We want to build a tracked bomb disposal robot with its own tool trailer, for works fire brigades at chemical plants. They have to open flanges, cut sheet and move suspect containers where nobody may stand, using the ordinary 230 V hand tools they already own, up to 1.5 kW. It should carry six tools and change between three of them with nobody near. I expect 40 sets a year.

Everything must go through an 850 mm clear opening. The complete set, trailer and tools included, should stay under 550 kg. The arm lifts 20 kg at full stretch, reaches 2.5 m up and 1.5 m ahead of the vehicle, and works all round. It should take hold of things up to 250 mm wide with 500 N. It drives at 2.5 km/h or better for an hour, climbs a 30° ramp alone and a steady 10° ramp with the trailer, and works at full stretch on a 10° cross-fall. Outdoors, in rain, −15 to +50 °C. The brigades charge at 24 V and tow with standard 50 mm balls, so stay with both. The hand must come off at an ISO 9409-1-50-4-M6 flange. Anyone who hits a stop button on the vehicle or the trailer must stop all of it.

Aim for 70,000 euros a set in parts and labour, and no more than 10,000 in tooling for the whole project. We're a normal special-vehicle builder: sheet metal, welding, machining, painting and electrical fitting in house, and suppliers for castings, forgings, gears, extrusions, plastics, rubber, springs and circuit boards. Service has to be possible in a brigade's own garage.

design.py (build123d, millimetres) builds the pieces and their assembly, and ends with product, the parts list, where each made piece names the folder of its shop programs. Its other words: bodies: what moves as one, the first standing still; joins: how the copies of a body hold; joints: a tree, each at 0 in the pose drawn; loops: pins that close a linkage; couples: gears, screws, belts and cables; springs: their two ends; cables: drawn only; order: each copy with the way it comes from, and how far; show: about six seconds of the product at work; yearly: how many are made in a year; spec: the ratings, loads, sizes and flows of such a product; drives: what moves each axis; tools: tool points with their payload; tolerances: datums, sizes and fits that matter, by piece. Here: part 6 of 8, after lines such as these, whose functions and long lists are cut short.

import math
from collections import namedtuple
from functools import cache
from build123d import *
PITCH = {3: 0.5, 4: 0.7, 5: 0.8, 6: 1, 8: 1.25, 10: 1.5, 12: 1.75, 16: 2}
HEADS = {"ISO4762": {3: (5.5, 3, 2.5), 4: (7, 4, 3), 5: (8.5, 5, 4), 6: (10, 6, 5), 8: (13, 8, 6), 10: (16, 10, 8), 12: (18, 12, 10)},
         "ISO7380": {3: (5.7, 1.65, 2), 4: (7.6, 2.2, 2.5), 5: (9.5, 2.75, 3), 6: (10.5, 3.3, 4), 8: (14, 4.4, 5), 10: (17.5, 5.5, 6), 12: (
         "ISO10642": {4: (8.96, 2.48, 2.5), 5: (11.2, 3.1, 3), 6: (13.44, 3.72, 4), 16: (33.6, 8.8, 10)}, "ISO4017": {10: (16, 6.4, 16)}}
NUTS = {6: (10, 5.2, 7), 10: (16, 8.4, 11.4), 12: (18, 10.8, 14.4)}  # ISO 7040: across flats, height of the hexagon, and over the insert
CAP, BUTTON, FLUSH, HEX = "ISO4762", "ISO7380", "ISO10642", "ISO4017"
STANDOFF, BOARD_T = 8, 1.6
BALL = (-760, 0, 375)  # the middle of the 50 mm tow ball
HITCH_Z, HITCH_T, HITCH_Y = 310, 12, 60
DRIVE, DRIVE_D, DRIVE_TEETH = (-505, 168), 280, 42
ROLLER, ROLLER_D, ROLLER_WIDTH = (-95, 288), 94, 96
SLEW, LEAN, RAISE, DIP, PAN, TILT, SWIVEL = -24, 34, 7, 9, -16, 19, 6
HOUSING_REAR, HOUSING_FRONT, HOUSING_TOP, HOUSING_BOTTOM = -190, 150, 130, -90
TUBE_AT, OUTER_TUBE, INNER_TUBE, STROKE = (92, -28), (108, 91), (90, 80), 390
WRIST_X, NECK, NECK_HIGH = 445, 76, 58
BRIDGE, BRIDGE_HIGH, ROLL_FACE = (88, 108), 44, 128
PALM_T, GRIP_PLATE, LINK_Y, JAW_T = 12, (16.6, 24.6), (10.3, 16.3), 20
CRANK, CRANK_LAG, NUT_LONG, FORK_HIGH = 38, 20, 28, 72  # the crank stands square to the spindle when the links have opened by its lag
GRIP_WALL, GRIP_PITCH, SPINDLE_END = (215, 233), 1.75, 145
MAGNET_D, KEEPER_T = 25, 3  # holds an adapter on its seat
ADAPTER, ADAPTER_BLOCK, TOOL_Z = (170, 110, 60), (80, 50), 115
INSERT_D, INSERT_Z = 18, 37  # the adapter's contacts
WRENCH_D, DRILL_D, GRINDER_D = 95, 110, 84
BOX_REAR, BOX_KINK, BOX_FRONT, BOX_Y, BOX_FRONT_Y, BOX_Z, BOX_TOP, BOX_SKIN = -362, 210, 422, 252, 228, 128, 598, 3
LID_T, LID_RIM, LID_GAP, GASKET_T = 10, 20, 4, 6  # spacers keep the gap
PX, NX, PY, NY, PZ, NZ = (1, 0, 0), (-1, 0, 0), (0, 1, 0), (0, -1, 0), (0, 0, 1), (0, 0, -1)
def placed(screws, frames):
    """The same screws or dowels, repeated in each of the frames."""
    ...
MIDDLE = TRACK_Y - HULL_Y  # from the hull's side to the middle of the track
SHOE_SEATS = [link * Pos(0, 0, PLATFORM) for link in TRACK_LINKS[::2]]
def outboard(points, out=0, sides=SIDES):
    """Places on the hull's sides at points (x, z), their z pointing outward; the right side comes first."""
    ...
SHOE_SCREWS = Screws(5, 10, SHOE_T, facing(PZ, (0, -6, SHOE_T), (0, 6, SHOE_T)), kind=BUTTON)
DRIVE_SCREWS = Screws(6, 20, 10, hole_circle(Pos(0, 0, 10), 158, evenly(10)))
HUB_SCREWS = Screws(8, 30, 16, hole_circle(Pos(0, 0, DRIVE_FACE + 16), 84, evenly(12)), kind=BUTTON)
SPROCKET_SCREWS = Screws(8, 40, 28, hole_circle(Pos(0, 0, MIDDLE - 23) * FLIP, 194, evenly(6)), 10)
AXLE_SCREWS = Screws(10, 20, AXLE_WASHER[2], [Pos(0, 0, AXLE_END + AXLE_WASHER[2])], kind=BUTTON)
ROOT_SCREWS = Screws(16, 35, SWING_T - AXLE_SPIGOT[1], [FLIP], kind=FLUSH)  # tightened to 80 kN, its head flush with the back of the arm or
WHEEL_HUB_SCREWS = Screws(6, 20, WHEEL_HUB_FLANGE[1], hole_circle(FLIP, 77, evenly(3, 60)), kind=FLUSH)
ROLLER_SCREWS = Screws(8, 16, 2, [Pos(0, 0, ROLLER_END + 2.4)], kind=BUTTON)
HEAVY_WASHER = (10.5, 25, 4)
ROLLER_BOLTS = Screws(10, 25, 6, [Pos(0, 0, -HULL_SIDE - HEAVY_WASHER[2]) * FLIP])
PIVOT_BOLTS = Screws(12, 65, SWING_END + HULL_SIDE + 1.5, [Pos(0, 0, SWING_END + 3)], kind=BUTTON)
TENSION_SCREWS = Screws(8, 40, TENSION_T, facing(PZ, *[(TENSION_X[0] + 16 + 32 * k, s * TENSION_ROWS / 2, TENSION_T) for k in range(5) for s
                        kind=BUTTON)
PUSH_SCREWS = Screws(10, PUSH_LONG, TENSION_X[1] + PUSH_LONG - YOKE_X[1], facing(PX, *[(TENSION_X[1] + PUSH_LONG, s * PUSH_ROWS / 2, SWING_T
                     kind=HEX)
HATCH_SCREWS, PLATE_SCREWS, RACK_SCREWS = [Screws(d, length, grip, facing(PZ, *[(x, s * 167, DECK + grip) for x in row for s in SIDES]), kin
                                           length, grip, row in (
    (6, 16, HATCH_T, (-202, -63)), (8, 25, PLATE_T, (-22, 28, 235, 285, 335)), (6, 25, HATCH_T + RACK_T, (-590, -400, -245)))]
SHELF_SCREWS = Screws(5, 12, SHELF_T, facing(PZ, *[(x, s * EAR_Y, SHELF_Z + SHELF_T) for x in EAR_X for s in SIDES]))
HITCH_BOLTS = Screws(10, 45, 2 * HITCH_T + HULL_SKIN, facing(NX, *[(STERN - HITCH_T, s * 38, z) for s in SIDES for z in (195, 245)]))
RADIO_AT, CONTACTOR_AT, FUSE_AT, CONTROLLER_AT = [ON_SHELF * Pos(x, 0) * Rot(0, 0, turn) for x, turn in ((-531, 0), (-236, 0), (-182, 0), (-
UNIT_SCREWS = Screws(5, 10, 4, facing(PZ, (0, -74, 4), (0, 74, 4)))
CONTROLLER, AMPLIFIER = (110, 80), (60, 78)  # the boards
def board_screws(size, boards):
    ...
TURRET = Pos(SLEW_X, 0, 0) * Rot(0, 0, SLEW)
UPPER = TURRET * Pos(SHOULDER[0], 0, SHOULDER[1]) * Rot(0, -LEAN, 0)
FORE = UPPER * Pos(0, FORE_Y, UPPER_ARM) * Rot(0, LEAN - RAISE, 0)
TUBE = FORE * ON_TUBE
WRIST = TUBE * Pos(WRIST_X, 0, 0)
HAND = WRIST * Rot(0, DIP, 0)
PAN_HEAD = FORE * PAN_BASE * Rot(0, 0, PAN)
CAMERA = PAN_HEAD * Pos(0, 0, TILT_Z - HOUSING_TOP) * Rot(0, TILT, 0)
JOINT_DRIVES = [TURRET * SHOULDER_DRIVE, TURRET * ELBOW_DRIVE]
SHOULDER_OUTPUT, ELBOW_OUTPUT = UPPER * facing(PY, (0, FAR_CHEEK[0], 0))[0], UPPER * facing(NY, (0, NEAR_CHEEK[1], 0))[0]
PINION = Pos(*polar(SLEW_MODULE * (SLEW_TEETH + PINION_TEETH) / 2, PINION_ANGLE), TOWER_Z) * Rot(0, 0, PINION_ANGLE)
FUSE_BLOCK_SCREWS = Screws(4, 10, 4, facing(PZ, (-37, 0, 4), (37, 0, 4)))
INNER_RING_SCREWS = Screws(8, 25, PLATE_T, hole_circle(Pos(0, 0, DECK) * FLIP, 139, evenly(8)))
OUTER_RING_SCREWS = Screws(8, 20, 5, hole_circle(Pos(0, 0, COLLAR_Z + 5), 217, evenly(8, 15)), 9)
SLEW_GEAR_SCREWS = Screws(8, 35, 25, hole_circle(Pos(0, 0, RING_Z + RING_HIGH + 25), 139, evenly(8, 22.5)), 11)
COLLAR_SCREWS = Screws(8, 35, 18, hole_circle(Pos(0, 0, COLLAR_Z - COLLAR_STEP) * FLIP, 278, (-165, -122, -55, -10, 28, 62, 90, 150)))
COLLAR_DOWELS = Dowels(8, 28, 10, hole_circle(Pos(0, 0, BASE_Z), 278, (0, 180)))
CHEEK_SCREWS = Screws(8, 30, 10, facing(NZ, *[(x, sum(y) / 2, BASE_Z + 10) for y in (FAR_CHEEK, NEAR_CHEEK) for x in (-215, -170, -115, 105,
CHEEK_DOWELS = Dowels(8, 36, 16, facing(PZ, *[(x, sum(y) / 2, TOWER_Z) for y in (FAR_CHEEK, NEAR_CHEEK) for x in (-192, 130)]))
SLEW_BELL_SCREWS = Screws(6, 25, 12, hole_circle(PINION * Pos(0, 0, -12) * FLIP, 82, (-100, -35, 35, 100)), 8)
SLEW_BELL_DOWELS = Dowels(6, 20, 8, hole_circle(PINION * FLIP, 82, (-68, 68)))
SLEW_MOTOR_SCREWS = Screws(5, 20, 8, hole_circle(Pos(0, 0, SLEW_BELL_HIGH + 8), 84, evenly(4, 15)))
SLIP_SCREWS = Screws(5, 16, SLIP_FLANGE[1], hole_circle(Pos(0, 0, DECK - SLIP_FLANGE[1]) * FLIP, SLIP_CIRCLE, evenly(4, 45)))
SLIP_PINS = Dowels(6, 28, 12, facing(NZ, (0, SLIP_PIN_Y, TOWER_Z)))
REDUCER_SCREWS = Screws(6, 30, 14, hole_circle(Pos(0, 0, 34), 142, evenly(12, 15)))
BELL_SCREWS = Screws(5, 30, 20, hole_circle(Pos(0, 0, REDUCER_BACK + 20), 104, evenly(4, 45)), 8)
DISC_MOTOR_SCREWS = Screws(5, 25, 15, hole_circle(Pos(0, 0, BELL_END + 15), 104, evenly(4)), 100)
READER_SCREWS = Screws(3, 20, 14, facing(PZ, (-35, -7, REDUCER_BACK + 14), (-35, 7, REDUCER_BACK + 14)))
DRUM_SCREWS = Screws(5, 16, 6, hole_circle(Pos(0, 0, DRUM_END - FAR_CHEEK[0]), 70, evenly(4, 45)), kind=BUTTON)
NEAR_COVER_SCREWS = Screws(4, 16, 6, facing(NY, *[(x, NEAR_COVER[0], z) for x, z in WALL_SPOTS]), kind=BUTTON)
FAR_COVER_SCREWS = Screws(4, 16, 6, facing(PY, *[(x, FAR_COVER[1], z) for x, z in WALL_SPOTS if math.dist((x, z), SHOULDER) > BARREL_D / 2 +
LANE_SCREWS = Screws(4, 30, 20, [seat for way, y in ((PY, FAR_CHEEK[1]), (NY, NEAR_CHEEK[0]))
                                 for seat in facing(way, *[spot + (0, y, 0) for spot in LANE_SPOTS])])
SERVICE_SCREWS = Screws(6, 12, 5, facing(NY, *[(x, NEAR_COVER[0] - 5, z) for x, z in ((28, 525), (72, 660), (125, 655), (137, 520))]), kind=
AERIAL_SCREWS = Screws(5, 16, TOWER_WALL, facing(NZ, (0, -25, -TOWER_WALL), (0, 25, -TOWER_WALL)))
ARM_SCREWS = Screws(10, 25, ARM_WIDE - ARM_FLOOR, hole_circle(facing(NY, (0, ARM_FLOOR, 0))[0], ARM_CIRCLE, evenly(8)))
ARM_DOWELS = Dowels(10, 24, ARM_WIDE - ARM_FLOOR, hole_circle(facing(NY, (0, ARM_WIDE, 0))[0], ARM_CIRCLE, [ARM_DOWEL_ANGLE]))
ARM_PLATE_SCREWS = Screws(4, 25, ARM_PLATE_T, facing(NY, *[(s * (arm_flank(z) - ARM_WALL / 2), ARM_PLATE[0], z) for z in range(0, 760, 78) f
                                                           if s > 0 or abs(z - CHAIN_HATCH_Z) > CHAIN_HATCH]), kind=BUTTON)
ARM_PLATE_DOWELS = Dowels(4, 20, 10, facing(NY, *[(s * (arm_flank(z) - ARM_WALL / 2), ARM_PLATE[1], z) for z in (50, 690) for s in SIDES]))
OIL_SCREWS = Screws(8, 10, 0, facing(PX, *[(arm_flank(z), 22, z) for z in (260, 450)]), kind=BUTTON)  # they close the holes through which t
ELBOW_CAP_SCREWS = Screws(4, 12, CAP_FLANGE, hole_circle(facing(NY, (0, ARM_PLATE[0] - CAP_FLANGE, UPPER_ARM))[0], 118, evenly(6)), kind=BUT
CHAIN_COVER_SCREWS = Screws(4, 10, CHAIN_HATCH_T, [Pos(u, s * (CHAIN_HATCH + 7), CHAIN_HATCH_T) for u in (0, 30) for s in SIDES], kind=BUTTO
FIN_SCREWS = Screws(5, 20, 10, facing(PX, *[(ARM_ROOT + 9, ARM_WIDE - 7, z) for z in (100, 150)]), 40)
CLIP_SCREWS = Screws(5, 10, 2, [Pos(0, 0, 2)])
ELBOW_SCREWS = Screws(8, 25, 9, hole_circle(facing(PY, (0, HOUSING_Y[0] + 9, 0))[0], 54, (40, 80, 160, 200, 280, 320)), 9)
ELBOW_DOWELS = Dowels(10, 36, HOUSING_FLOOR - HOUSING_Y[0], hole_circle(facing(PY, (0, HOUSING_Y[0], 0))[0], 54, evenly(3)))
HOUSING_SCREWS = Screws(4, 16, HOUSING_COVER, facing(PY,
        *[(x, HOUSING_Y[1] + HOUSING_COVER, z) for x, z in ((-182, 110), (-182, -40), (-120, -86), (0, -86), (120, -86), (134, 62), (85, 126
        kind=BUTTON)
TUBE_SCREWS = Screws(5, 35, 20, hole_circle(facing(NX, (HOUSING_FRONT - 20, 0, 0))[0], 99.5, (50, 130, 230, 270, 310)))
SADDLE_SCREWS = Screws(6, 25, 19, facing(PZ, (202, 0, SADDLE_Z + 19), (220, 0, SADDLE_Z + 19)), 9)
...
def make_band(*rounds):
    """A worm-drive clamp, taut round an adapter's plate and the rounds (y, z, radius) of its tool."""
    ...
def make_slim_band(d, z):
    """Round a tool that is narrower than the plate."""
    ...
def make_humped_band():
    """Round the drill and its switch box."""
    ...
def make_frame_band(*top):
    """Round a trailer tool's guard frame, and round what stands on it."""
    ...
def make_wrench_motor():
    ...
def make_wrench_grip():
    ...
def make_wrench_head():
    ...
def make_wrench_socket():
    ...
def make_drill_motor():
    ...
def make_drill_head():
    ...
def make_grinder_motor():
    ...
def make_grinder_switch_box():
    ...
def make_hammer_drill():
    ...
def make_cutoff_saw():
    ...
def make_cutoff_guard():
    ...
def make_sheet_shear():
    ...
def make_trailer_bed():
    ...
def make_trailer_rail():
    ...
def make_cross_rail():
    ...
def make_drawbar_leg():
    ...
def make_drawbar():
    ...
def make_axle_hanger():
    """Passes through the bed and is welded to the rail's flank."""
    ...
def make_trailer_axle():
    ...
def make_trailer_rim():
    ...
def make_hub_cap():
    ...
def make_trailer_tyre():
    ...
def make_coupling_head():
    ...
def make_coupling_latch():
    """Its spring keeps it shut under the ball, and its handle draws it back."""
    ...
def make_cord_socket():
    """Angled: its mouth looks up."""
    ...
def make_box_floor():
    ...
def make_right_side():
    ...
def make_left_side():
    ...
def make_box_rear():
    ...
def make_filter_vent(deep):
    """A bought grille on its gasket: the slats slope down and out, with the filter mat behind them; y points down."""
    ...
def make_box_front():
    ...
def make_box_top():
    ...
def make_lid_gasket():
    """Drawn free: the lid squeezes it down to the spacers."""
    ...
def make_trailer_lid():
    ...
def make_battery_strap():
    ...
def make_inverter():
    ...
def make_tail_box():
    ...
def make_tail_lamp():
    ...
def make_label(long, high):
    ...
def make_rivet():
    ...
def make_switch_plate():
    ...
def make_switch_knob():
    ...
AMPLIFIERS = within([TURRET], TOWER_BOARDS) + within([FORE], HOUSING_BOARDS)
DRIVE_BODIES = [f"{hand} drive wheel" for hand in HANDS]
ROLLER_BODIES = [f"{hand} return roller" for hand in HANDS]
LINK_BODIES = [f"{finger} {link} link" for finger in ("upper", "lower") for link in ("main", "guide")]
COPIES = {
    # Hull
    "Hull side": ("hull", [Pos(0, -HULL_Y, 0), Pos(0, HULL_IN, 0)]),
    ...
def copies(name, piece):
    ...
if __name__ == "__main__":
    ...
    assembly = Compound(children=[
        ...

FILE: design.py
        *copies("Guide link", make_guide_link()),  # Guide link
        *copies("Link pin", make_dowel(10, 50)),  # Link pin
        *copies("Jaw pin", make_dowel(10, 32)),  # Jaw pin
        *copies("Crank pin", make_dowel(8, 32)),  # Crank pin
        *copies("Link bush", make_ring(10.05, 12, 8)),  # Link bush
        *copies("Jaw", make_jaw()),  # Jaw
        *copies("Jaw pad", make_jaw_pad()),  # Jaw pad
        *copies("Jaw bush", make_ring(10.05, 12, JAW_T)),  # Jaw bush
        *copies("Contact head", make_contact_head()),  # Contact head
        *copies("Contact screw", screw_of(CONTACT_SCREWS)),  # Contact screw
        *copies("Pan base", make_pan_base()),  # Pan base
        *copies("Pan screw", screw_of(PAN_SCREWS)),  # Pan screw
        *copies("Pan head", make_pan_head()),  # Pan head
        *copies("Tilt hub", make_tilt_hub()),  # Tilt hub
        *copies("Camera bracket", make_camera_bracket()),  # Camera bracket
        *copies("Camera hub screw", screw_of(CAMERA_HUB_SCREWS)),  # Camera hub screw
        *copies("Zoom camera", make_zoom_camera()),  # Zoom camera
        *copies("Camera screw", screw_of(CAMERA_SCREWS)),  # Camera screw
        *copies("Lamp head", make_lamp_head()),  # Lamp head
        *copies("Lamp lens", make_lamp_lens()),  # Lamp lens
        *copies("Microphone", make_microphone()),  # Microphone
        *copies("Lamp screw", screw_of(LAMP_SCREWS)),  # Lamp screw
        *copies("Rack plate", make_rack_plate()),  # Rack plate
        *copies("Rack screw", screw_of(RACK_SCREWS)),  # Rack screw
        *copies("Rack earth screw", screw_of(RACK_EARTH)),  # Rack earth screw
        *copies("Earth tag", make_earth_tag()),  # Earth tag
        *copies("Rack post", make_rack_post()),  # Rack post
        *copies("Tool seat", make_tool_seat()),  # Tool seat
        *copies("Seat pin", make_seat_pin(0)),  # Seat pin
        *copies("Small seat pin", make_seat_pin(1)),  # Small seat pin
        *copies("Seat magnet", make_slug(MAGNET_D, 7)),  # Seat magnet
        *copies("Tool table", make_tool_table()),  # Tool table
        *copies("Table screw", screw_of(TABLE_SCREWS)),  # Table screw
        *copies("Tool stand", make_tool_stand()),  # Tool stand
        *copies("Table socket", make_fitting(20, 9, 36, 42)),  # Table socket
        *copies("Tool adapter", make_tool_adapter()),  # Tool adapter
        *copies("Cross pin", dowel_of(CROSS_PINS)),  # Cross pin
        *copies("Tool cradle", make_tool_cradle()),  # Tool cradle
        *copies("Tool screw", screw_of(TOOL_SCREWS)),  # Tool screw
        *copies("Wrench band", make_slim_band(WRENCH_D, WRENCH_Z)),  # Wrench band
        *copies("Rear drill band", make_band((0, DRILL_Z, DRILL_D / 2))),  # Rear drill band
        *copies("Front drill band", make_humped_band()),  # Front drill band
        *copies("Grinder band", make_slim_band(GRINDER_D, GRINDER_Z)),  # Grinder band
        *copies("Rear frame band", make_frame_band((28, TOOL_Z + 62, 10))),  # Rear frame band
        *copies("Front frame band", make_frame_band()),  # Front frame band
        *copies("Keeper", make_slug(MAGNET_D, KEEPER_T)),  # Keeper
        *copies("Contact insert", make_slug(INSERT_D - 0.1, 2 * ADAPTER_Y)),  # Contact insert
        *copies("Wrench motor", make_wrench_motor()),  # Wrench motor
        *copies("Wrench grip", make_wrench_grip()),  # Wrench grip
        *copies("Wrench head", make_wrench_head()),  # Wrench head
        *copies("Wrench socket", make_wrench_socket()),  # Wrench socket
        *copies("Drill motor", make_drill_motor()),  # Drill motor
        *copies("Drill head", make_drill_head()),  # Drill head
        *copies("Grinder motor", make_grinder_motor()),  # Grinder motor
        *copies("Grinder switch box", make_grinder_switch_box()),  # Grinder switch box
        *copies("Hammer drill", make_hammer_drill()),  # Hammer drill
        *copies("Cutoff saw", make_cutoff_saw()),  # Cutoff saw
        *copies("Cutoff guard", make_cutoff_guard()),  # Cutoff guard
        *copies("Sheet shear", make_sheet_shear()),  # Sheet shear
        *copies("Trailer bed", make_trailer_bed()),  # Trailer bed
        *copies("Trailer rail", make_trailer_rail()),  # Trailer rail
        *copies("Cross rail", make_cross_rail()),  # Cross rail
        *copies("Drawbar leg", make_drawbar_leg()),  # Drawbar leg
        *copies("Drawbar", make_drawbar()),  # Drawbar
        *copies("Axle hanger", make_axle_hanger()),  # Axle hanger
        *copies("Trailer axle", make_trailer_axle()),  # Trailer axle
        *copies("Axle grommet", make_ring(34.2, 40.2, BOX_SKIN)),  # Axle grommet
        *copies("Trailer axle bolt", screw_of(STUB_BOLTS)),  # Trailer axle bolt
        *copies("Trailer axle washer", make_ring(*HEAVY_WASHER)),  # Trailer axle washer
        *copies("Trailer rim", make_trailer_rim()),  # Trailer rim
        *copies("Trailer tyre", make_trailer_tyre()),  # Trailer tyre
        *copies("Hub washer", make_ring(8.4, 24, 2)),  # Hub washer
        *copies("Trailer hub screw", screw_of(HUB_NUT_SCREWS)),  # Trailer hub screw
        *copies("Hub cap", make_hub_cap()),  # Hub cap
        *copies("Ball coupling", make_coupling_head()),  # Ball coupling
        *copies("Coupling latch", make_coupling_latch()),  # Coupling latch
        *copies("Coupling bolt", screw_of(COUPLING_BOLTS)),  # Coupling bolt
        *copies("Coupling nut", make_nut(12, *NUTS[12])),  # Coupling nut
        *copies("Box floor", make_box_floor()),  # Box floor
        *copies("Right side", make_right_side()),  # Right side
        *copies("Left side", make_left_side()),  # Left side
        *copies("Box rear", make_box_rear()),  # Box rear
        *copies("Box front", make_box_front()),  # Box front
        *copies("Box top", make_box_top()),  # Box top
        *copies("Rating plate", make_label(68, 46)),  # Rating plate
        *copies("Name plate", make_label(130, 36)),  # Name plate
        *copies("Warning plate", make_label(64, 54)),  # Warning plate
        *copies("Side rivet", make_rivet()),  # Side rivet
        *copies("Box screw", screw_of(BOX_SCREWS)),  # Box screw
        *copies("Bed earth screw", screw_of(BED_EARTH)),  # Bed earth screw
        *copies("Bed bolt", screw_of(LEG_BOLTS)),  # Bed bolt
        *copies("Bed nut", make_nut(6, *NUTS[6])),  # Bed nut
        *copies("Lid gasket", make_lid_gasket()),  # Lid gasket
        *copies("Lid spacer", make_ring(6.4, 12, LID_GAP)),  # Lid spacer
        *copies("Trailer lid", make_trailer_lid()),  # Trailer lid
        *copies("Lid screw", screw_of(LID_SCREWS)),  # Lid screw
        *copies("Trailer battery", make_battery()),  # Trailer battery
        *copies("Pole fuse", make_pole_clamp(0, 90, 180)),  # Pole fuse
        *copies("Trailer pole clamp", make_pole_clamp()),  # Trailer pole clamp
        *copies("Battery strap", make_battery_strap()),  # Battery strap
        *copies("Strap screw", screw_of(STRAP_SCREWS)),  # Strap screw
        *copies("Inverter", make_inverter()),  # Inverter
        *copies("Inverter screw", screw_of(INVERTER_SCREWS)),  # Inverter screw
        *copies("Tail box", make_tail_box()),  # Tail box
        *copies("Tail lamp", make_tail_lamp()),  # Tail lamp
        *copies("Tail box screw", screw_of(TAIL_BOX_SCREWS)),  # Tail box screw
        *copies("Tail grommet", make_ring(22, 28.2, BOX_SKIN)),  # Tail grommet
        *copies("Filter fan", make_filter_vent(58)),  # Filter fan
        *copies("Outlet filter", make_filter_vent(20)),  # Outlet filter
        *copies("Vent screw", screw_of(VENT_SCREWS)),  # Vent screw
        *copies("Stop plate", make_ring(22.5, 70, 1)),  # Stop plate
        *copies("Main switch", make_switch_plate()),  # Main switch
        *copies("Main switch knob", make_switch_knob()),  # Main switch knob
        *copies("Key switch", make_fitting(22, 14, 28, 8)),  # Key switch
        *copies("Trailer gland", make_fitting(22, 14, 32, 28, 14)),  # Trailer gland
        *copies("Cord socket", make_cord_socket()),  # Cord socket
        *copies("Cord plug", make_plug(0)),  # Cord plug
        *copies("Panel nut", make_nut(22, 27, 5)),  # Panel nut
    ])

# ---------------------------------------------------------------- The product
SHEET, BAR, S235, S355, C45, CRMO = "aluminium 5052-H32", "aluminium 6061-T6", "mild steel S235", "structural steel S355", "steel C45", "alloy steel 42CrMo4"
STAINLESS, BRONZE, ACETAL = "stainless steel 303", "phosphor bronze", "acetal (POM)"
RED, BLACK, BLACK_ANODISED, GREY, BRIGHT = "#c8140f paint", "#16191a paint", "#16191a anodised aluminium", "#4c5654 anodised aluminium", "aluminium"
STEEL, ZINC, BLACKENED, RUBBER, DARK, ORANGE, YELLOW = "steel", "zinc steel", "blackened steel", "black rubber", "#1d2122 plastic", "#e8641b plastic", "#e9cf1c plastic"

# Units that are bought in several parts
TRACK_MOTOR = "wheel drive: DC motor 24 V 750 W with planetary gearbox 47 to 1, 64 rpm, 110 N m, 330 N m peak, spring brake 8 N m, encoder and suppressor"
SLEWING_RING = "slewing bearing 115 x 240 x 28 with both rings tapped, static 135 kN"
SLEW_SLIP_RING = "flanged slip ring 80 x 125, 2 circuits of 80 A, 16 of 2 A for CAN and video and a coaxial one, with keyed plugs and rotor leads, IP54"
SLEW_MOTOR = "planetary gear motor 24 V 120 W, 7 rpm, 95 N m, with spring brake 0.5 N m, encoder and suppressor"
REDUCER = "cycloidal reducer 155, 121 to 1, 950 N m at 1.3 rpm, 1150 N m peak, with its main bearing and seal"
JOINT_ENCODER = "magnetic encoder ring 58 and reader, multi-turn absolute"
SHOULDER_MOTOR = "disc gear motor 24 V 300 W, 165 rpm, 12 N m, with spring brake 16 N m at its shaft, encoder and suppressor"
ELBOW_MOTOR = "disc gear motor 24 V 200 W, 205 rpm, 6.5 N m, with spring brake 8 N m at its shaft, encoder and suppressor"
LEAD_SCREW = "lead screw Tr12 x 3 with machined end and bronze flange nut"
FEED_GEARMOTOR = "planetary gear motor 52 mm, 24 V 120 W, 600 rpm, 1.6 N m, with spring brake 2 N m at its shaft, multi-turn absolute encoder and suppressor"
PITCH_GEARMOTOR = "planetary gear motor 42 mm, 24 V 90 W, 640 rpm, 0.9 N m, with spring brake 1.5 N m at its shaft, encoder and suppressor"
ELBOW_BALLS, SLEEVE_BALLS = "ball bearing 16014, 70 x 110 x 13", "ball bearing 61812-2RS, 60 x 78 x 10"
WHEEL_BALLS = "sealed ball bearing 6205-2RS, 25 x 52 x 15"
PITCH_REDUCER = "cycloidal reducer 100, 85 to 1, 160 N m, with its main bearing and seal"
ROLL_REDUCER = "strain wave reducer, hollow unit 20, 160 to 1, 40 N m, with crossed roller bearing and flange ISO 9409-1-50-4-M6 with its locating hole"
ROLL_MOTOR = "hollow-shaft DC torque motor 60 mm, 24 V 70 W, 0.38 N m, with spring brake 0.5 N m, multi-turn absolute encoder and suppressor"
GRIP_MOTOR = "spindle gear motor 42 mm, 24 V 80 W, 75 rpm, 8 N m, M12 spindle on thrust bearings, with multi-turn absolute encoder and suppressor"
PAN_TILT = "pan and tilt head 24 V 10 W, worm gear motors 4 N m with absolute encoders, driver and CAN termination"
LAMP_HEAD = "lamp head 24 V 20 W with two lamps and a microphone"
WRENCH, DRILL, GRINDER = "impact wrench 230 V 900 W with socket", "drill 230 V 1050 W", "straight grinder 230 V 1200 W"
SAW, SWITCH = "cut-off saw 230 V 1400 W", "main switch 24 V 125 A, red on yellow"
ISOLATOR, POLE_CLAMP = "lockable battery master switch 24 V 250 A, IP67", "battery pole clamp with insulating cover"
LITHIUM = "lithium iron phosphate battery 12 V 65 Ah, 150 A, for two in series and 28.8 V chargers, with management and a heater for use and charging"
TRAILER_WHEELS = "pneumatic wheel 4.00-8 with block tread and ball bearings, bore 20, 200 kg"
SEAL_CORD = "O-ring of 4 mm FKM cord, vulcanised to length"
COUPLING = "ball coupling with sprung locking handle, for a 50 mm ball and a 50 mm square drawbar, 750 kg"
TAIL_BOX = "sealed box with 230 V sockets and inlet, a fused charger 24 V 10 A and two reflectors"
TRAILER_LINK = "circular connector M20, four poles, IP67, with a cap that bridges the stop loop"
WRIST_CONNECTOR = "keyed circular connector M16, 19 poles of 3 A, IP67"
CORD_CONNECTOR = "angled circular connector M22, three poles 250 V 16 A and a pilot contact, IP67"
SMALL_BAND, LARGE_BAND = [f"worm-drive band clamp {size}, 12 wide, stainless, DIN 3017" for size in ("110 to 130", "130 to 150")]
LARGE_WASHER, THICK_WASHER, RUBBER_BUFFER = "large washer ISO 7093 M8", "thick washer DIN 7349 M10", "self-adhesive rubber buffer 20 x 13"
STANDOFF_M3 = "hexagon standoff M3 x 8, male and female"


def made(folder, material, finish, **more):
    return {"folder": folder, "material": material, "finish": finish, **more}


def bought(name, finish, grams=None, **more):
    return {"bought": name, "finish": finish, **({"grams": grams} if grams else {}), **more}


def fastener(screws):
    return {"bought": f"{screws.kind} M{screws.d}x{screws.length}"}


def pin(dowels):
    return {"bought": f"ISO2338 {dowels.d}x{dowels.length}"}


def male(d, pitch, start, end, axis=PZ):
    return {"male": True, "d": d, "pitch": pitch, "from": Vector(axis) * start, "to": Vector(axis) * end}


def female(*sizes):
    return {**male(*sizes), "male": False}


def tapped(*sets):
    """The threads that a bought part has for these screws."""
    return [{"male": False, "d": s.d, "pitch": PITCH[s.d], "from": (seat * Pos(0, 0, -s.grip)).position,
             "to": (seat * Pos(0, 0, -s.length - 2 * PITCH[s.d])).position} for s in sets for seat in s.seats]


STANDOFF_THREADS = [male(3, 0.5, 0, -5), female(3, 0.5, STANDOFF, 1.5)]


def every(*names):
    return [f"{name}-{k + 1}" for name in names for k in range(len(COPIES[name][1]))]


def bodies():
    """Each piece's copies are dealt out evenly among the bodies named for it."""
    found = {"hull": []}
    for name, (rides, places) in COPIES.items():
        rides = [rides] if isinstance(rides, str) else rides
        for k, copy in enumerate(every(name)):
            found.setdefault(rides[k * len(rides) // len(places)], []).append(copy)
    return found


PIECES = {
    "Hull side": made("hull_side", SHEET, RED),
    "Belly": made("belly", SHEET, RED),
    "Nose": made("nose", SHEET, RED),
    "Deck frame": made("deck_frame", SHEET, RED),
    "Bulkhead": made("bulkhead", SHEET, RED),
    "Right stringer": made("right_stringer", SHEET, RED),
    "Left stringer": made("left_stringer", SHEET, RED),
    "Battery guide": made("battery_guide", SHEET, RED),
    "Battery lug": made("battery_lug", SHEET, RED),
    "Hatch": made("hatch", SHEET, RED),
    "Hatch screw": fastener(HATCH_SCREWS),
    "Hatch seal": bought(SEAL_CORD, RUBBER, material="rubber FKM"),
    "Turret plate seal": bought(SEAL_CORD, RUBBER, material="rubber FKM"),
    "Hitch bracket": made("hitch_bracket", S355, BLACK),  # grade S355MC, for its bend
    "Hitch plate": made("hitch_plate", S355, BLACK),
    "Hitch bolt": fastener(HITCH_BOLTS),
    "Hitch nut": bought("ISO7040 M10", STEEL),
    "Tow ball": bought("tow ball 50 mm with M20 shank", STEEL, 900, threads=[male(20, 2.5, HITCH_Z - BALL[2], HITCH_Z - BALL[2] - 32)]),
    "Tow ball nut": bought("lock nut M20", STEEL, 65, threads=[female(20, 2.5, 0, 18)]),
    "Stop button": bought("emergency stop button 22 mm, two break contacts, 24 V 6 A, IP67", "red plastic", 70, threads=[male(22, 1, 0, -14)]),
    "Stop button nut": bought("panel nut M22 x 1", STEEL, 6, threads=[female(22, 1, 0, 5)]),
    "Drive camera": bought("drive camera 12 V 2 W, M20, IP67", DARK, 80, threads=[male(20, 1.5, 0, -12)]),
    "Charge socket": bought("charging socket M20 with cap, 24 V 25 A, IP67", DARK, 70, threads=[male(20, 1.5, 0, -12)]),
    "Vent": bought("membrane vent M20, IP67", DARK, 10, threads=[male(20, 1.5, 0, -10)]),
    "Drain plug": bought("blanking plug M20 with O-ring, IP68", DARK, 10, threads=[male(20, 1.5, 0, -6)]),
    "Isolator": bought(ISOLATOR, DARK, 220, threads=[male(22, 1, 0, -14)]),
    "Isolator knob": bought(ISOLATOR, "red plastic", 30),
    "Trailer socket": bought(TRAILER_LINK, DARK, 35, threads=[male(20, 1.5, 0, -12)]),
    "Trailer plug": bought(TRAILER_LINK, DARK, 45),
    "Corner buffer": bought("rubber buffer 35 x 25 with an M8 stud", RUBBER, 40, threads=[male(8, 1.25, 0, -8)]),
    "Battery": bought(LITHIUM, "grey plastic", 13000),
    "Battery fuse": bought("battery pole clamp with 100 A fuse and cover", "red plastic", 110),
    "Pole clamp": bought(POLE_CLAMP, DARK, 70),
    "Shelf": made("shelf", SHEET, BRIGHT),
    "Shelf screw": fastener(SHELF_SCREWS),
    "Battery buffer": bought(RUBBER_BUFFER, RUBBER, material="rubber EPDM"),
    "Track amplifier": bought("four-quadrant motor controller 24 V 120 A with brake output and CAN", DARK, 1300),
    "Main contactor": bought("contactor 24 V 200 A with coil suppressor", DARK, 600),
    "Fuse holder": bought("covered fuse holder with four separate ways, 150 A, 60 A, 25 A and 5 A, and a minus bar", DARK, 350),
    "Radio": bought("data and video radio with video switch, 12 V 8 W, remote aerial", DARK, 700),
    "Unit screw": fastener(UNIT_SCREWS),
    "Controller board": made("controller_board", "FR4", "green"),
    "Controller standoff": bought(STANDOFF_M3, "brass", 2, threads=STANDOFF_THREADS),
    "Controller screw": fastener(board_screws(CONTROLLER, [CONTROLLER_AT])),
    "Track drive": bought(TRACK_MOTOR, DARK, 15000),

    "Track drive output": bought(TRACK_MOTOR, STEEL, 2500, threads=tapped(HUB_SCREWS)),
    "Track drive screw": fastener(DRIVE_SCREWS),
    "Drive hub": made("drive_hub", BAR, GREY),
    "Drive sprocket": made("drive_sprocket", C45, BLACKENED),
    "Guide disc": made("guide_disc", BAR, GREY),
    "Sprocket screw": fastener(SPROCKET_SCREWS),
    "Hub screw": fastener(HUB_SCREWS),
    "Pivot sleeve": made("pivot_sleeve", CRMO, ZINC),
    "Pivot boss": made("pivot_boss", BAR, RED),
    "Pivot bolt": bought("button head socket screw M12 x 65, steel 10.9, ISO 7380", STEEL, material=STEEL, threads=[male(12, PITCH[12], 0, -PIVOT_BOLTS.length)]),
    "Pivot washer": bought("large washer ISO 7093 M12", STEEL, material=STEEL),
    "Swing arm": made("swing_arm", S355, BLACKENED),
    "Bell crank": made("bell_crank", S355, BLACKENED),
    "Pivot bush": bought("solid bronze bush with graphite plugs, 25 x 32 x 30", "bronze", material="bronze"),
    "Wheel axle": made("wheel_axle", CRMO, ZINC),
    "Lever pin": made("lever_pin", C45, ZINC),
    "Hull pin": made("hull_pin", C45, ZINC),
    "Bump ring": bought("rubber spring ring 70 x 25 x 30, 70 Shore A", RUBBER, material="rubber NR"),
    "Suspension spring": made("suspension_spring", "spring steel", BLACK),
    "Tension block": made("tension_block", BAR, GREY),
    "Tension block screw": fastener(TENSION_SCREWS),
    "Tension slide": made("tension_slide", S355, ZINC),
    "Tension screw": fastener(PUSH_SCREWS),
    "Tension nut": bought("ISO4032 M10", STEEL),
    "Idler axle": made("idler_axle", CRMO, ZINC),
    "Axle root screw": bought("countersunk socket screw M16 x 35, steel 10.9, ISO 10642", STEEL, material=STEEL,
                              threads=[male(16, PITCH[16], -HEADS[FLUSH][16][1], -ROOT_SCREWS.length)]),
    "Road wheel": made("road_wheel", ACETAL, "#5d6661 plastic"),
    "Wheel hub": made("wheel_hub", BAR, GREY),
    "Wheel hub screw": fastener(WHEEL_HUB_SCREWS),
    "Wheel seal": bought("radial shaft seal with dust lip 35 x 52 x 7, DIN 3760 AS, NBR", RUBBER, material="rubber NBR"),
    "Wheel bearing inner ring": bought(WHEEL_BALLS, STEEL, material="steel"),
    "Wheel bearing outer ring": bought(WHEEL_BALLS, STEEL, material="steel"),
    "Axle washer": bought("large washer ISO 7093 M10", STEEL, material=STEEL),
    "Axle screw": fastener(AXLE_SCREWS),
    "Wheel cap": made("wheel_cap", ACETAL, "black plastic"),
    "Cap ring": bought("ORING 76x2.5", RUBBER),
    "Roller axle": made("roller_axle", STAINLESS, STEEL),
    "Roller bolt": fastener(ROLLER_BOLTS),
    "Roller bolt washer": bought(THICK_WASHER, STEEL, material=STEEL),
    "Return roller": made("return_roller", ACETAL, "#5d6661 plastic"),
    "Roller washer": bought(LARGE_WASHER, STEEL, material=STEEL),
    "Roller screw": fastener(ROLLER_SCREWS),
    "Track chain": bought("roller chain 12B-1, 144 pitches, with tapped U attachments on the outer links", "grey steel", 4600, material=STEEL,
                          threads=tapped(placed(SHOE_SCREWS, SHOE_SEATS))),
    "Track shoe": made("track_shoe", S355, BLACKENED),
    "Track pad": made("track_pad", "rubber NR", RUBBER),
    "Shoe screw": fastener(SHOE_SCREWS),
    "Turret plate": made("turret_plate", BAR, BLACK_ANODISED),
    "Turret plate screw": fastener(PLATE_SCREWS),
    "Slewing ring inner": bought(SLEWING_RING, STEEL, 3200, threads=tapped(INNER_RING_SCREWS, SLEW_GEAR_SCREWS)),
    "Slewing ring outer": bought(SLEWING_RING, STEEL, 3600, threads=tapped(OUTER_RING_SCREWS)),
    "Inner ring screw": fastener(INNER_RING_SCREWS),
    "Outer ring screw": fastener(OUTER_RING_SCREWS),
    "Slew gear": made("slew_gear", C45, BLACKENED),
    "Slew gear screw": fastener(SLEW_GEAR_SCREWS),
    "Slew slip ring": bought(SLEW_SLIP_RING, BRIGHT, 1100),
    "Slew slip ring rotor": bought(SLEW_SLIP_RING, BRIGHT, 400),
    "Slip ring screw": fastener(SLIP_SCREWS),
    "Slip ring pin": pin(SLIP_PINS),
    "Turret collar": made("turret_collar", BAR, BLACK_ANODISED),
    "Collar screw": fastener(COLLAR_SCREWS),
    "Collar dowel": pin(COLLAR_DOWELS),
    "Turret seal": bought("face lip seal 300 x 308 x 8, FKM", RUBBER, material="rubber FKM"),
    "Turret floor": made("turret_floor", BAR, BLACK_ANODISED),
    "Far cheek": made("far_cheek", SHEET, BLACK),
    "Near cheek": made("near_cheek", SHEET, BLACK),
    "Far wall": made("far_wall", SHEET, BLACK),
    "Near wall": made("near_wall", SHEET, BLACK),
    "Lane cover": made("lane_cover", SHEET, BLACK),
    "Lane seal": bought("self-adhesive closed-cell EPDM sponge strip 8 x 3", RUBBER, material="foam"),
    "Near cover": made("near_cover", SHEET, BLACK),
    "Far cover": made("far_cover", SHEET, BLACK),
    "Service cover": made("service_cover", SHEET, BLACK),
    "Lamp plate": made("lamp_plate", SHEET, BLACK),
    "Cheek screw": fastener(CHEEK_SCREWS),
    "Cheek dowel": pin(CHEEK_DOWELS),
    "Lane screw": fastener(LANE_SCREWS),
    "Near cover screw": fastener(NEAR_COVER_SCREWS),
    "Far cover screw": fastener(FAR_COVER_SCREWS),
    "Service screw": fastener(SERVICE_SCREWS),
    "Service gland": bought("brass cable gland M12", "chrome", 12, threads=[male(12, 1.5, 0, -8)]),
    "Service socket": bought("socket M20 for the hand control unit, with its bridging plug, IP67", "chrome", 60, threads=[male(20, 1.5, 0, -12)]),
    "Video socket": bought("coaxial video socket M12 with cap, IP67", "chrome", 15, threads=[male(12, 1, 0, -8)]),
    "Aerial": bought("dome aerial for data and video", DARK, 450, threads=tapped(AERIAL_SCREWS)),
    "Aerial screw": fastener(AERIAL_SCREWS),
    "Conduit gland": bought("conduit gland M20", DARK, 60, threads=[male(20, 1.5, 0, -10)]),
    "Work lamp": bought("LED lamp 24 V 3 W, M20, IP67", "chrome", 40, threads=[male(20, 1.5, 0, -12)]),
    "Slew bell": made("slew_bell", BAR, BRIGHT),
    "Slew bell screw": fastener(SLEW_BELL_SCREWS),
    "Slew bell dowel": pin(SLEW_BELL_DOWELS),
    "Slew motor": bought(SLEW_MOTOR, DARK, 4000),
    "Slew motor shaft": bought(SLEW_MOTOR, STEEL, material=STEEL),
    "Slew motor screw": fastener(SLEW_MOTOR_SCREWS),
    "Slew clutch": bought("slipping clutch 110 N m, bore 20, keyed stub 20", STEEL, 900),
    "Slew pinion": made("slew_pinion", C45, BLACKENED),
    "Slew encoder ring": bought("magnetic encoder ring 64, multi-turn absolute", STEEL, 25),
    "Slew bush": bought("wrapped bronze bush 60 x 65 x 20", "bronze", material="bronze"),
    "Slew encoder reader": bought("absolute encoder reader M12, 3.3 V", DARK, 25, threads=[male(12, 1, 0, -16)]),
    "Reducer case": bought(REDUCER, STEEL, 4600, threads=tapped(BELL_SCREWS, READER_SCREWS)),
    "Reducer screw": fastener(REDUCER_SCREWS),
    "Shoulder reducer output": bought(REDUCER, STEEL, 2400, threads=tapped(placed(ARM_SCREWS, [SHOULDER_OUTPUT.inverse() * UPPER]))),
    "Elbow reducer output": bought(REDUCER, STEEL, 2600),
    "Reducer input": bought(REDUCER, STEEL, material=STEEL),
    "Joint clutch": bought("slipping clutch, settable from 6 to 14 N m, bores 14", STEEL, 320),
    "Joint encoder ring": bought(JOINT_ENCODER, STEEL, 40),
    "Joint encoder reader": bought(JOINT_ENCODER, DARK, 15),
    "Reader screw": fastener(READER_SCREWS),
    "Motor bell": made("motor_bell", BAR, BRIGHT),
    "Bell screw": fastener(BELL_SCREWS),
    "Shoulder motor": bought(SHOULDER_MOTOR, DARK, 5200, threads=tapped(DRUM_SCREWS)),
    "Elbow motor": bought(ELBOW_MOTOR, DARK, 3400),
    "Shoulder motor shaft": bought(SHOULDER_MOTOR, STEEL, material=STEEL),
    "Elbow motor shaft": bought(ELBOW_MOTOR, STEEL, material=STEEL),
    "Disc motor screw": fastener(DISC_MOTOR_SCREWS),
    "Shoulder drum": made("shoulder_drum", BAR, BLACK_ANODISED),
    "Drum seal": made("drum_seal", "foam", RUBBER),
    "Drum screw": fastener(DRUM_SCREWS),
    "Amplifier board": made("amplifier_board", "FR4", "green"),
    "Amplifier standoff": bought(STANDOFF_M3, "brass", 2, threads=STANDOFF_THREADS),
    "Amplifier screw": fastener(board_screws(AMPLIFIER, AMPLIFIERS)),
    "Fuse block": bought("distribution block 24 V 80 A with six ways for mini blade fuses and a common return", DARK, 70),
    "Fuse block screw": fastener(FUSE_BLOCK_SCREWS),
    "Upper arm": made("upper_arm", BAR, BLACK_ANODISED),
    "Arm screw": fastener(ARM_SCREWS),
    "Arm dowel": pin(ARM_DOWELS),
    "Arm plate": made("arm_plate", BAR, BLACK_ANODISED),
    "Arm plate screw": fastener(ARM_PLATE_SCREWS),
    "Arm plate dowel": pin(ARM_PLATE_DOWELS),
    "Oil screw": fastener(OIL_SCREWS),
    "Arm fin": made("arm_fin", BAR, BLACK_ANODISED),
    "Fin screw": fastener(FIN_SCREWS),
    "Chain cover": made("chain_cover", BAR, BLACK_ANODISED),
    "Chain cover screw": fastener(CHAIN_COVER_SCREWS),
    "Elbow sleeve": made("elbow_sleeve", CRMO, BLACKENED),
    "Elbow axle": made("elbow_axle", CRMO, BLACKENED),
    "Elbow chain": bought("roller chain 12B-2, duplex, 57.8 kN, closed by an M12 turnbuckle with two lock nuts", "grey steel", 4500, material=STEEL),
    "Elbow bearing inner ring": bought(ELBOW_BALLS, STEEL, material="steel"),
    "Elbow bearing outer ring": bought(ELBOW_BALLS, STEEL, material="steel"),
    "Sleeve bearing inner ring": bought(SLEEVE_BALLS, STEEL, material="steel"),
    "Sleeve bearing outer ring": bought(SLEEVE_BALLS, STEEL, material="steel"),
    "Elbow seal": bought("lip seal 70 x 85 x 3, FKM", RUBBER, material="rubber FKM"),
    "Wire grommet": bought("rubber cable sleeve 14 x 18 x 12", RUBBER, material="rubber EPDM"),
    "Elbow cap": made("elbow_cap", BAR, BLACK_ANODISED),
    "Elbow cap screw": fastener(ELBOW_CAP_SCREWS),
    "Cable clip": bought("P-clip 30 mm, rubber-lined steel, M5", STEEL, 20),
    "Clip screw": fastener(CLIP_SCREWS),
    "Cable gland": bought("cable gland M20", DARK, 25, threads=[male(20, 1.5, 0, -10)]),
    "Elbow housing": made("elbow_housing", BAR, BLACK_ANODISED),
    "Elbow screw": fastener(ELBOW_SCREWS),
    "Elbow dowel": pin(ELBOW_DOWELS),
    "Housing cover": made("housing_cover", BAR, BLACK_ANODISED),
    "Housing screw": fastener(HOUSING_SCREWS),
    "Tool socket": bought("circular socket M20 with its plug, 8 poles, IP67", "chrome", 60, threads=[male(20, 1.5, 0, -12)]),
    "Outer tube": made("outer_tube", BAR, GREY),
    "Tube screw": fastener(TUBE_SCREWS),
    "Guide bush": made("guide_bush", "PTFE", "white plastic"),
    "Wiper": made("wiper", "rubber NBR", RUBBER),
    "Guide key": made("guide_key", BRONZE, "bronze"),
    "Key screw": fastener(KEY_SCREWS),
    "Cord rod": made("cord_rod", STAINLESS, STEEL),
    "Cord rod screw": fastener(ROD_SCREWS),
    "Telescope buffer": bought(RUBBER_BUFFER, RUBBER, material="rubber EPDM"),
    "Saddle": made("saddle", BAR, BLACK_ANODISED),
    "Saddle screw": fastener(SADDLE_SCREWS),
    "Gripper camera": bought("gripper camera 12 V 2 W with junction box, IP67", DARK, 450),
    "Gripper camera screw": fastener(GRIPPER_CAMERA_SCREWS),
    "Lead screw": bought(LEAD_SCREW, STEEL, 380, threads=[male(10, 1.5, HOUSING_REAR + 2, HOUSING_REAR - 5)]),
    "Lead nut": bought(LEAD_SCREW, "bronze", material="bronze"),
    "Lead nut screw": fastener(NUT_SCREWS),
    "Screw bearing inner ring": bought("double row angular contact ball bearing 3200-2RS, 10 x 30 x 14", STEEL, material="steel"),
    "Screw bearing outer ring": bought("double row angular contact ball bearing 3200-2RS, 10 x 30 x 14", STEEL, material="steel"),
    "Screw spacer": bought("spacer ring 10 x 16 x 3", STEEL, material=STEEL),
    "Lead screw nut": bought("ISO4035 M10", STEEL),
    "Feed gear": made("feed_gear", C45, BLACKENED),
    "Feed cap": made("feed_cap", BAR, BLACK_ANODISED),
    "Feed cap screw": fastener(FEED_CAP_SCREWS),
    "Feed bracket": made("feed_bracket", BAR, BRIGHT),
    "Feed bracket screw": fastener(FEED_BRACKET_SCREWS),
    "Feed motor": bought(FEED_GEARMOTOR, DARK, 1650, threads=tapped(placed(FEED_MOTOR_SCREWS, [FEED_MOTOR.inverse()]))),
    "Feed motor shaft": bought(FEED_GEARMOTOR, STEEL, material=STEEL),
    "Feed motor screw": fastener(FEED_MOTOR_SCREWS),
    "Inner tube": made("inner_tube", BAR, GREY),
    "Rear plug": made("rear_plug", BAR, BRIGHT),
    "Front plug": made("front_plug", BAR, BLACK_ANODISED),
    "Plug screw": fastener(PLUG_SCREWS),
    "Pitch motor": bought(PITCH_GEARMOTOR, DARK, 1100, threads=tapped(placed(PITCH_MOTOR_SCREWS, [PITCH_MOTOR.inverse()]))),
    "Pitch motor shaft": bought(PITCH_GEARMOTOR, STEEL, material=STEEL),
    "Pitch motor screw": fastener(PITCH_MOTOR_SCREWS),
    "Pitch clutch": bought("slipping clutch 1.2 N m, bores 10, one keyed and one with a flat", STEEL, 90),
    "Bevel pinion": bought("bevel pinion on its shaft, module 1, 18 teeth, hardened steel", STEEL, material=STEEL),
    "Pinion sleeve": made("pinion_sleeve", BAR, BRIGHT),
    "Pinion bearing inner ring": bought("BEARING 6900", STEEL),
    "Pinion bearing outer ring": bought("BEARING 6900", STEEL),
    "Bevel wheel": bought("bevel wheel, module 1, 54 teeth, bore 10 with keyway, hardened steel", STEEL, material=STEEL),
    "Pitch encoder ring": bought("magnetic encoder ring 32, multi-turn absolute", STEEL, 12),
    "Pitch encoder reader": bought("absolute encoder reader, 3.3 V", DARK, 8),
    "Pitch reader screw": fastener(PITCH_READER_SCREWS),
    "Wrist housing": made("wrist_housing", BAR, GREY),
    "Neck screw": fastener(NECK_SCREWS),
    "Wrist cover": made("wrist_cover", BAR, GREY),
    "Wrist cover screw": fastener(WRIST_COVER_SCREWS),
    "Wrist socket": bought(WRIST_CONNECTOR, DARK, 15, threads=[male(16, 1.5, 0, -6)]),
    "Wrist plug": bought(WRIST_CONNECTOR, DARK, 30),
    "Pitch reducer case": bought(PITCH_REDUCER, STEEL, 850, threads=tapped(PITCH_READER_SCREWS)),
    "Pitch reducer screw": fastener(PITCH_REDUCER_SCREWS),
    "Pitch reducer output": bought(PITCH_REDUCER, STEEL, 400, threads=tapped(PITCH_OUTPUT_SCREWS)),
    "Pitch reducer input": bought(PITCH_REDUCER, STEEL, 60),
    "Drive cheek": made("drive_cheek", BAR, GREY),
    "Cheek gland": bought("cable gland M16, for 5 to 10 mm, IP68", DARK, 10, threads=[male(16, 1.5, 0, -8)]),
    "Pitch output screw": fastener(PITCH_OUTPUT_SCREWS),
    "Idle cheek": made("idle_cheek", BAR, GREY),
    "Wrist bearing inner ring": bought("BEARING 6805", STEEL),
    "Wrist bearing outer ring": bought("BEARING 6805", STEEL),
    "Wrist bridge": made("wrist_bridge", BAR, BLACK_ANODISED),
    "Bridge screw": fastener(BRIDGE_SCREWS),
    "Roll reducer case": bought(ROLL_REDUCER, STEEL, 620, threads=tapped(ROLL_MOTOR_SCREWS)),
    "Roll reducer screw": fastener(ROLL_SCREWS),
    "Roll reducer output": bought(ROLL_REDUCER, STEEL, 330, threads=tapped(PALM_SCREWS)),
    "Wave generator": bought(ROLL_REDUCER, STEEL, 110),
    "Roll stator": bought(ROLL_MOTOR, DARK, 380),
    "Roll rotor": bought(ROLL_MOTOR, STEEL, 120),
    "Roll motor screw": fastener(ROLL_MOTOR_SCREWS),
    "Slip ring": bought("slip ring capsule 12.5 mm, 2 circuits of 8 A and 8 of 2 A", DARK, 15),
    "Palm": made("palm", BAR, BLACK_ANODISED),
    "Palm screw": fastener(PALM_SCREWS),
    "Palm pin": pin(PALM_PIN),
    "Lead cover": made("lead_cover", "stainless steel 304", STEEL),
    "Lead cover screw": fastener(LEAD_COVER_SCREWS),
    "Gripper plate": made("gripper_plate", BAR, BLACK_ANODISED),
    "Gripper plate screw": fastener(GRIP_PLATE_SCREWS),
    "Gripper wall": made("gripper_wall", BAR, BLACK_ANODISED),
    "Gripper wall screw": fastener(GRIP_WALL_SCREWS),
    "Gripper motor": bought(GRIP_MOTOR, DARK, 750),
    "Gripper spindle": bought(GRIP_MOTOR, STEEL, 100, threads=[male(12, GRIP_PITCH, SPINDLE_END, GRIP_WALL[0], PX)]),
    "Gripper motor screw": fastener(GRIP_MOTOR_SCREWS),
    "Gripper nut": made("gripper_nut", BRONZE, "bronze", threads=[female(12, GRIP_PITCH, -NUT_LONG / 2, NUT_LONG / 2, PX)]),
    "Main link": made("main_link", S355, BLACKENED),
    "Guide link": made("guide_link", S355, BLACKENED),
    "Link pin": bought("ISO2338 10x50", STEEL),
    "Jaw pin": bought("ISO2338 10x32", STEEL),
    "Crank pin": bought("hardened dowel pin 8 m6 x 32, steel, ISO 8734", STEEL, material=STEEL),
    "Link bush": bought("wrapped bronze bush 10 x 12 x 8", "bronze", material="bronze"),
    "Jaw": made("jaw", BAR, BLACK_ANODISED),
    "Jaw pad": made("jaw_pad", "rubber NBR", RUBBER),
    "Jaw bush": bought("wrapped bronze bush 10 x 12 x 20", "bronze", material="bronze"),
    "Contact head": bought("spring contact head, three poles 250 V 16 A and a pilot contact, IP65", DARK, 45),
    "Contact screw": fastener(CONTACT_SCREWS),
    "Pan base": bought(PAN_TILT, DARK, 200, threads=tapped(PAN_SCREWS)),
    "Pan screw": fastener(PAN_SCREWS),
    "Pan head": bought(PAN_TILT, DARK, 950),
    "Tilt hub": bought(PAN_TILT, DARK, 80, threads=tapped(CAMERA_HUB_SCREWS)),
    "Camera bracket": made("camera_bracket", BAR, BLACK_ANODISED),
    "Camera hub screw": fastener(CAMERA_HUB_SCREWS),
    "Zoom camera": bought("zoom camera 12 V 5 W in a sealed case", DARK, 800, threads=tapped(CAMERA_SCREWS, LAMP_SCREWS)),
    "Camera screw": fastener(CAMERA_SCREWS),
    "Lamp head": bought(LAMP_HEAD, DARK, 350),
    "Lamp lens": bought(LAMP_HEAD, "chrome", 10),
    "Microphone": bought(LAMP_HEAD, "brass", 10),
    "Lamp screw": fastener(LAMP_SCREWS),
    "Rack plate": made("rack_plate", BAR, BLACK),
    "Rack screw": fastener(RACK_SCREWS),
    "Rack earth screw": fastener(RACK_EARTH),
    "Earth tag": bought("crimp ring terminal M6, 1.5-2.5 mm2", STEEL, 2),
    "Rack post": made("rack_post", BAR, BLACK),
    "Tool seat": made("tool_seat", BAR, BLACK),
    "Seat pin": made("seat_pin", STAINLESS, STEEL),
    "Small seat pin": made("small_seat_pin", STAINLESS, STEEL),
    "Seat magnet": bought("neodymium pot magnet 25 x 7, 200 N", STEEL, 25),
    "Tool table": made("tool_table", BAR, BLACK),
    "Table screw": fastener(TABLE_SCREWS),
    "Tool stand": made("tool_stand", BAR, BLACK),
    "Table socket": bought("parking socket M20 with cap", DARK, 50, threads=[male(20, 1.5, 0, -9)]),
    "Tool adapter": made("tool_adapter", BAR, BLACK_ANODISED),
    "Cross pin": pin(CROSS_PINS),
    "Tool cradle": made("tool_cradle", BAR, BLACK_ANODISED),
    "Tool screw": fastener(TOOL_SCREWS),
    "Wrench band": bought(SMALL_BAND, STEEL, material="stainless steel", flexible=True),
    "Rear drill band": bought(LARGE_BAND, STEEL, material="stainless steel", flexible=True),
    "Front drill band": bought(LARGE_BAND, STEEL, material="stainless steel", flexible=True),
    "Grinder band": bought(SMALL_BAND, STEEL, material="stainless steel", flexible=True),
    "Rear frame band": bought(LARGE_BAND, STEEL, material="stainless steel", flexible=True),
    "Front frame band": bought(LARGE_BAND, STEEL, material="stainless steel", flexible=True),
    "Keeper": bought("steel keeper disc 25 x 3", ZINC, material=STEEL),
    "Contact insert": bought("contact insert 18 mm, three poles 250 V 16 A and a pilot bridge, with lead", DARK, 40),
    "Wrench motor": bought(WRENCH, ORANGE, 2400),
    "Wrench grip": bought(WRENCH, DARK, 200),
    "Wrench head": bought(WRENCH, "aluminium", 2400),
    "Wrench socket": bought(WRENCH, "grey steel", 700),
    "Drill motor": bought(DRILL, ORANGE, 2600),
    "Drill head": bought(DRILL, "aluminium", 2000),
    "Grinder motor": bought(GRINDER, ORANGE, 3000),
    "Grinder switch box": bought(GRINDER, "dark grey plastic", 700),
    "Hammer drill": bought("hammer drill 230 V 900 W", DARK, 4500),
    "Cutoff saw": bought(SAW, DARK, 4200),
    "Cutoff guard": bought(SAW, "grey steel", 600),
    "Sheet shear": bought("sheet metal shear 230 V 700 W", DARK, 4200),
    "Trailer bed": made("trailer_bed", S235, BLACK),
    "Trailer rail": made("trailer_rail", S235, BLACK),
    "Cross rail": made("cross_rail", S235, BLACK),
    "Drawbar leg": made("drawbar_leg", S235, BLACK),
    "Drawbar": made("drawbar", S235, BLACK),
    "Axle hanger": made("axle_hanger", S235, BLACK),
    "Trailer axle": made("trailer_axle", C45, ZINC),
    "Axle grommet": bought("rubber sealing sleeve 35 x 40 x 3", RUBBER, material="rubber EPDM"),
    "Trailer axle bolt": fastener(STUB_BOLTS),
    "Trailer axle washer": bought(THICK_WASHER, STEEL, material=STEEL),
    "Trailer rim": bought(TRAILER_WHEELS, "aluminium", 1900),
    "Trailer tyre": bought(TRAILER_WHEELS, RUBBER, 2600, material="rubber"),
    "Hub washer": bought(LARGE_WASHER, STEEL, material=STEEL),
    "Trailer hub screw": fastener(HUB_NUT_SCREWS),
    "Hub cap": bought("push-on hub cap 52", "chrome", 20),
    "Ball coupling": bought(COUPLING, "zinc steel", 1200),
    "Coupling latch": bought(COUPLING, "zinc steel", 300),
    "Coupling bolt": fastener(COUPLING_BOLTS),
    "Coupling nut": bought("ISO7040 M12", STEEL),
    "Box floor": made("box_floor", SHEET, RED),
    "Right side": made("right_side", SHEET, RED),
    "Left side": made("left_side", SHEET, RED),
    "Box rear": made("box_rear", SHEET, RED),
    "Box front": made("box_front", SHEET, RED),
    "Box top": made("box_top", SHEET, RED),
    "Rating plate": bought("self-adhesive aluminium rating plate 68 x 46", BRIGHT, 7),
    "Name plate": bought("self-adhesive aluminium name plate 130 x 36", BRIGHT, 10),
    "Warning plate": bought("self-adhesive aluminium warning plate 64 x 54", BRIGHT, 7),
    "Side rivet": bought("push rivet 4 mm for a cable tie", BRIGHT, 1),
    "Box screw": fastener(BOX_SCREWS),
    "Bed earth screw": fastener(BED_EARTH),
    "Bed bolt": fastener(LEG_BOLTS),
    "Bed nut": bought("ISO7040 M6", STEEL),
    "Lid gasket": made("lid_gasket", "foam", RUBBER),
    "Lid spacer": bought("round spacer 6.4 x 12 x 4", BRIGHT, material="aluminium"),
    "Trailer lid": made("trailer_lid", SHEET, RED),
    "Lid screw": fastener(LID_SCREWS),
    "Trailer battery": bought(LITHIUM, "grey plastic", 13000),
    "Pole fuse": bought("battery pole clamp with a 125 A, a 25 A and a 15 A fuse and cover", "red plastic", 190),
    "Trailer pole clamp": bought(POLE_CLAMP, DARK, 70),
    "Battery strap": made("battery_strap", SHEET, BRIGHT),
    "Strap screw": fastener(STRAP_SCREWS),
    "Inverter": bought("inverter 24 V to 230 V, 2000 W, with fuse, insulation monitor, enable input and fused fan output", "aluminium", 9000),
    "Inverter screw": fastener(INVERTER_SCREWS),
    "Tail box": bought(TAIL_BOX, RED, 2200, threads=tapped(TAIL_BOX_SCREWS)),
    "Tail lamp": bought(TAIL_BOX, "white plastic", 60),
    "Tail box screw": fastener(TAIL_BOX_SCREWS),
    "Tail grommet": bought("rubber cable sleeve 22 x 28 x 3", RUBBER, material="rubber EPDM"),
    "Filter fan": bought("filter fan 24 V 5 W, 55 m3/h, with rain louvre and gasket, IP55", DARK, 550, threads=tapped(VENT_SCREWS)),

    "Outlet filter": bought("outlet filter with rain louvre and gasket, IP55", DARK, 150, threads=tapped(VENT_SCREWS)),
    "Vent screw": fastener(VENT_SCREWS),
    "Stop plate": bought("yellow backing plate for a stop button", YELLOW, 5),
    "Main switch": bought(SWITCH, YELLOW, 180, threads=[male(22, 1, 0, -14)]),
    "Main switch knob": bought(SWITCH, "red plastic", 30),
    "Key switch": bought("key switch 22 mm, 24 V 6 A, IP67", "chrome", 50, threads=[male(22, 1, 0, -14)]),
    "Trailer gland": bought("cable gland M22 x 1", DARK, 30, threads=[male(22, 1, 0, -14)]),
    "Cord socket": bought(CORD_CONNECTOR, DARK, 90, threads=[male(22, 1, 0, -14)]),
    "Cord plug": bought(CORD_CONNECTOR, DARK, 60),
    "Panel nut": bought("panel nut M22 x 1", STEEL, 6, threads=[female(22, 1, 0, 5)]),
}


# ---------------------------------------------------------------- Joints
def point(place, *at):
    return [round(v, 4) for v in (place * Pos(*at or (0, 0, 0))).position]


def heading(place, way=PZ):
    return [round(v, 7) for v in (place * Pos(way)).position - place.position]


def joint(name, on, moves, place, way=PZ, kind="hinge", **more):
    return {"name": name, "type": kind, "on": on, "moves": moves, "at": point(place), "axis": heading(place, way), **more}


def spindle(body, on, place, way=PZ):
    return joint(body, on, body, place, way)


def pin_loop(first, second, place, **more):
    return {"between": [first, second], "at": point(place), "axis": heading(place, PY), **more}


def geared(follows, drive, ratio, *between, **more):
    return {"follows": follows, "drive": drive, "ratio": ratio, "between": list(between), **more}


def from_pose(low, high, pose):
    return [round(low - pose, 2), round(high - pose, 2)]


ELBOW_BEND = 90 + LEAN - RAISE
SHOULDER_ZERO, ELBOW_ZERO = -9, 35
SWINGS = (5, 7, 7, 5) * 2  # how far each road wheel's arm gives
NUT_TRAVEL = from_pose(*NUT_ENDS, NUT_X)
FINGER_NAMES = ("upper", "lower")
TOOL_OUT, LET_GO = 160, 3.5  # how far a tool slides to come free, and the nut's travel that lifts the jaws off the cross pin

JOINTS = [
    joint("slew", "hull", "turret", TURRET, range=from_pose(-205, 205, SLEW)),
    joint("shoulder", "turret", "upper arm", UPPER, PY, range=from_pose(-85, 144, -LEAN - SHOULDER_ZERO)),  # the controller keeps arm and tool clear of rack and tracks
    joint("elbow", "upper arm", "forearm", FORE, PY, range=from_pose(-110, 110, ELBOW_BEND - ELBOW_ZERO)),
    joint("telescope", "forearm", "inner tube", TUBE, PX, "slide", range=[0, STROKE]),
    joint("wrist pitch", "inner tube", "wrist", WRIST, PY, range=from_pose(-120, 95, DIP), after={"telescope": 200}),  # drawn right in, the gripper camera is in its way
    joint("wrist roll", "wrist", "gripper", HAND * Pos(ROLL_FACE, 0, 0), PX),
    joint("grip", "gripper", "gripper nut", HAND * Pos(NUT_X, 0, 0), PX, "slide", range=NUT_TRAVEL, after={"tool change": TOOL_OUT}),
    joint("tool change", "gripper", "held tool", HELD, PX, "slide", range=[0, TOOL_OUT], after={"grip": LET_GO}, comes_out=True, holds_by=["Jaw-1", "Cross pin-1"]),
    joint("pan", "forearm", "pan head", PAN_HEAD, range=from_pose(-175, 175, PAN)),
    joint("tilt", "pan head", "camera", CAMERA, PY, range=from_pose(-90, 90, TILT), after={"pan": 10 - PAN}),  # it looks straight down beside the elbow housing, and only 40 degrees down over it
    spindle("slew pinion", "turret", TURRET * PINION),
    spindle("shoulder rotor", "turret", JOINT_DRIVES[0]),
    spindle("elbow rotor", "turret", JOINT_DRIVES[1], NZ),
    spindle("elbow sleeve", "upper arm", UPPER, PY),
    spindle("lead screw", "forearm", TUBE * FEED_SCREW),
    spindle("feed rotor", "forearm", TUBE * FEED_MOTOR * Pos(0, 0, FEED_BRACKET_X)),
    spindle("pitch input", "inner tube", WRIST, PY),
    spindle("pitch rotor", "inner tube", WRIST * PITCH_MOTOR * Pos(0, 0, -NECK)),
    spindle("roll rotor", "wrist", HAND * Pos(BRIDGE[1], 0, 0), PX),
    spindle("gripper spindle", "gripper", HAND * Pos(GRIP_WALL[1], 0, 0), PX),
    *[spindle(body, "gripper", place, PY) for body, place in zip(LINK_BODIES, LINKS)],
    *[spindle(f"{finger} jaw", f"{finger} main link", HAND * place * JAW, PY) for finger, place in zip(FINGER_NAMES, FINGERS)],
    *[spindle(body, "hull", Pos(place.position), PY) for body,
      place in zip(DRIVE_BODIES + ROLLER_BODIES, outboard([DRIVE], MIDDLE) + outboard([ROLLER], MIDDLE))],
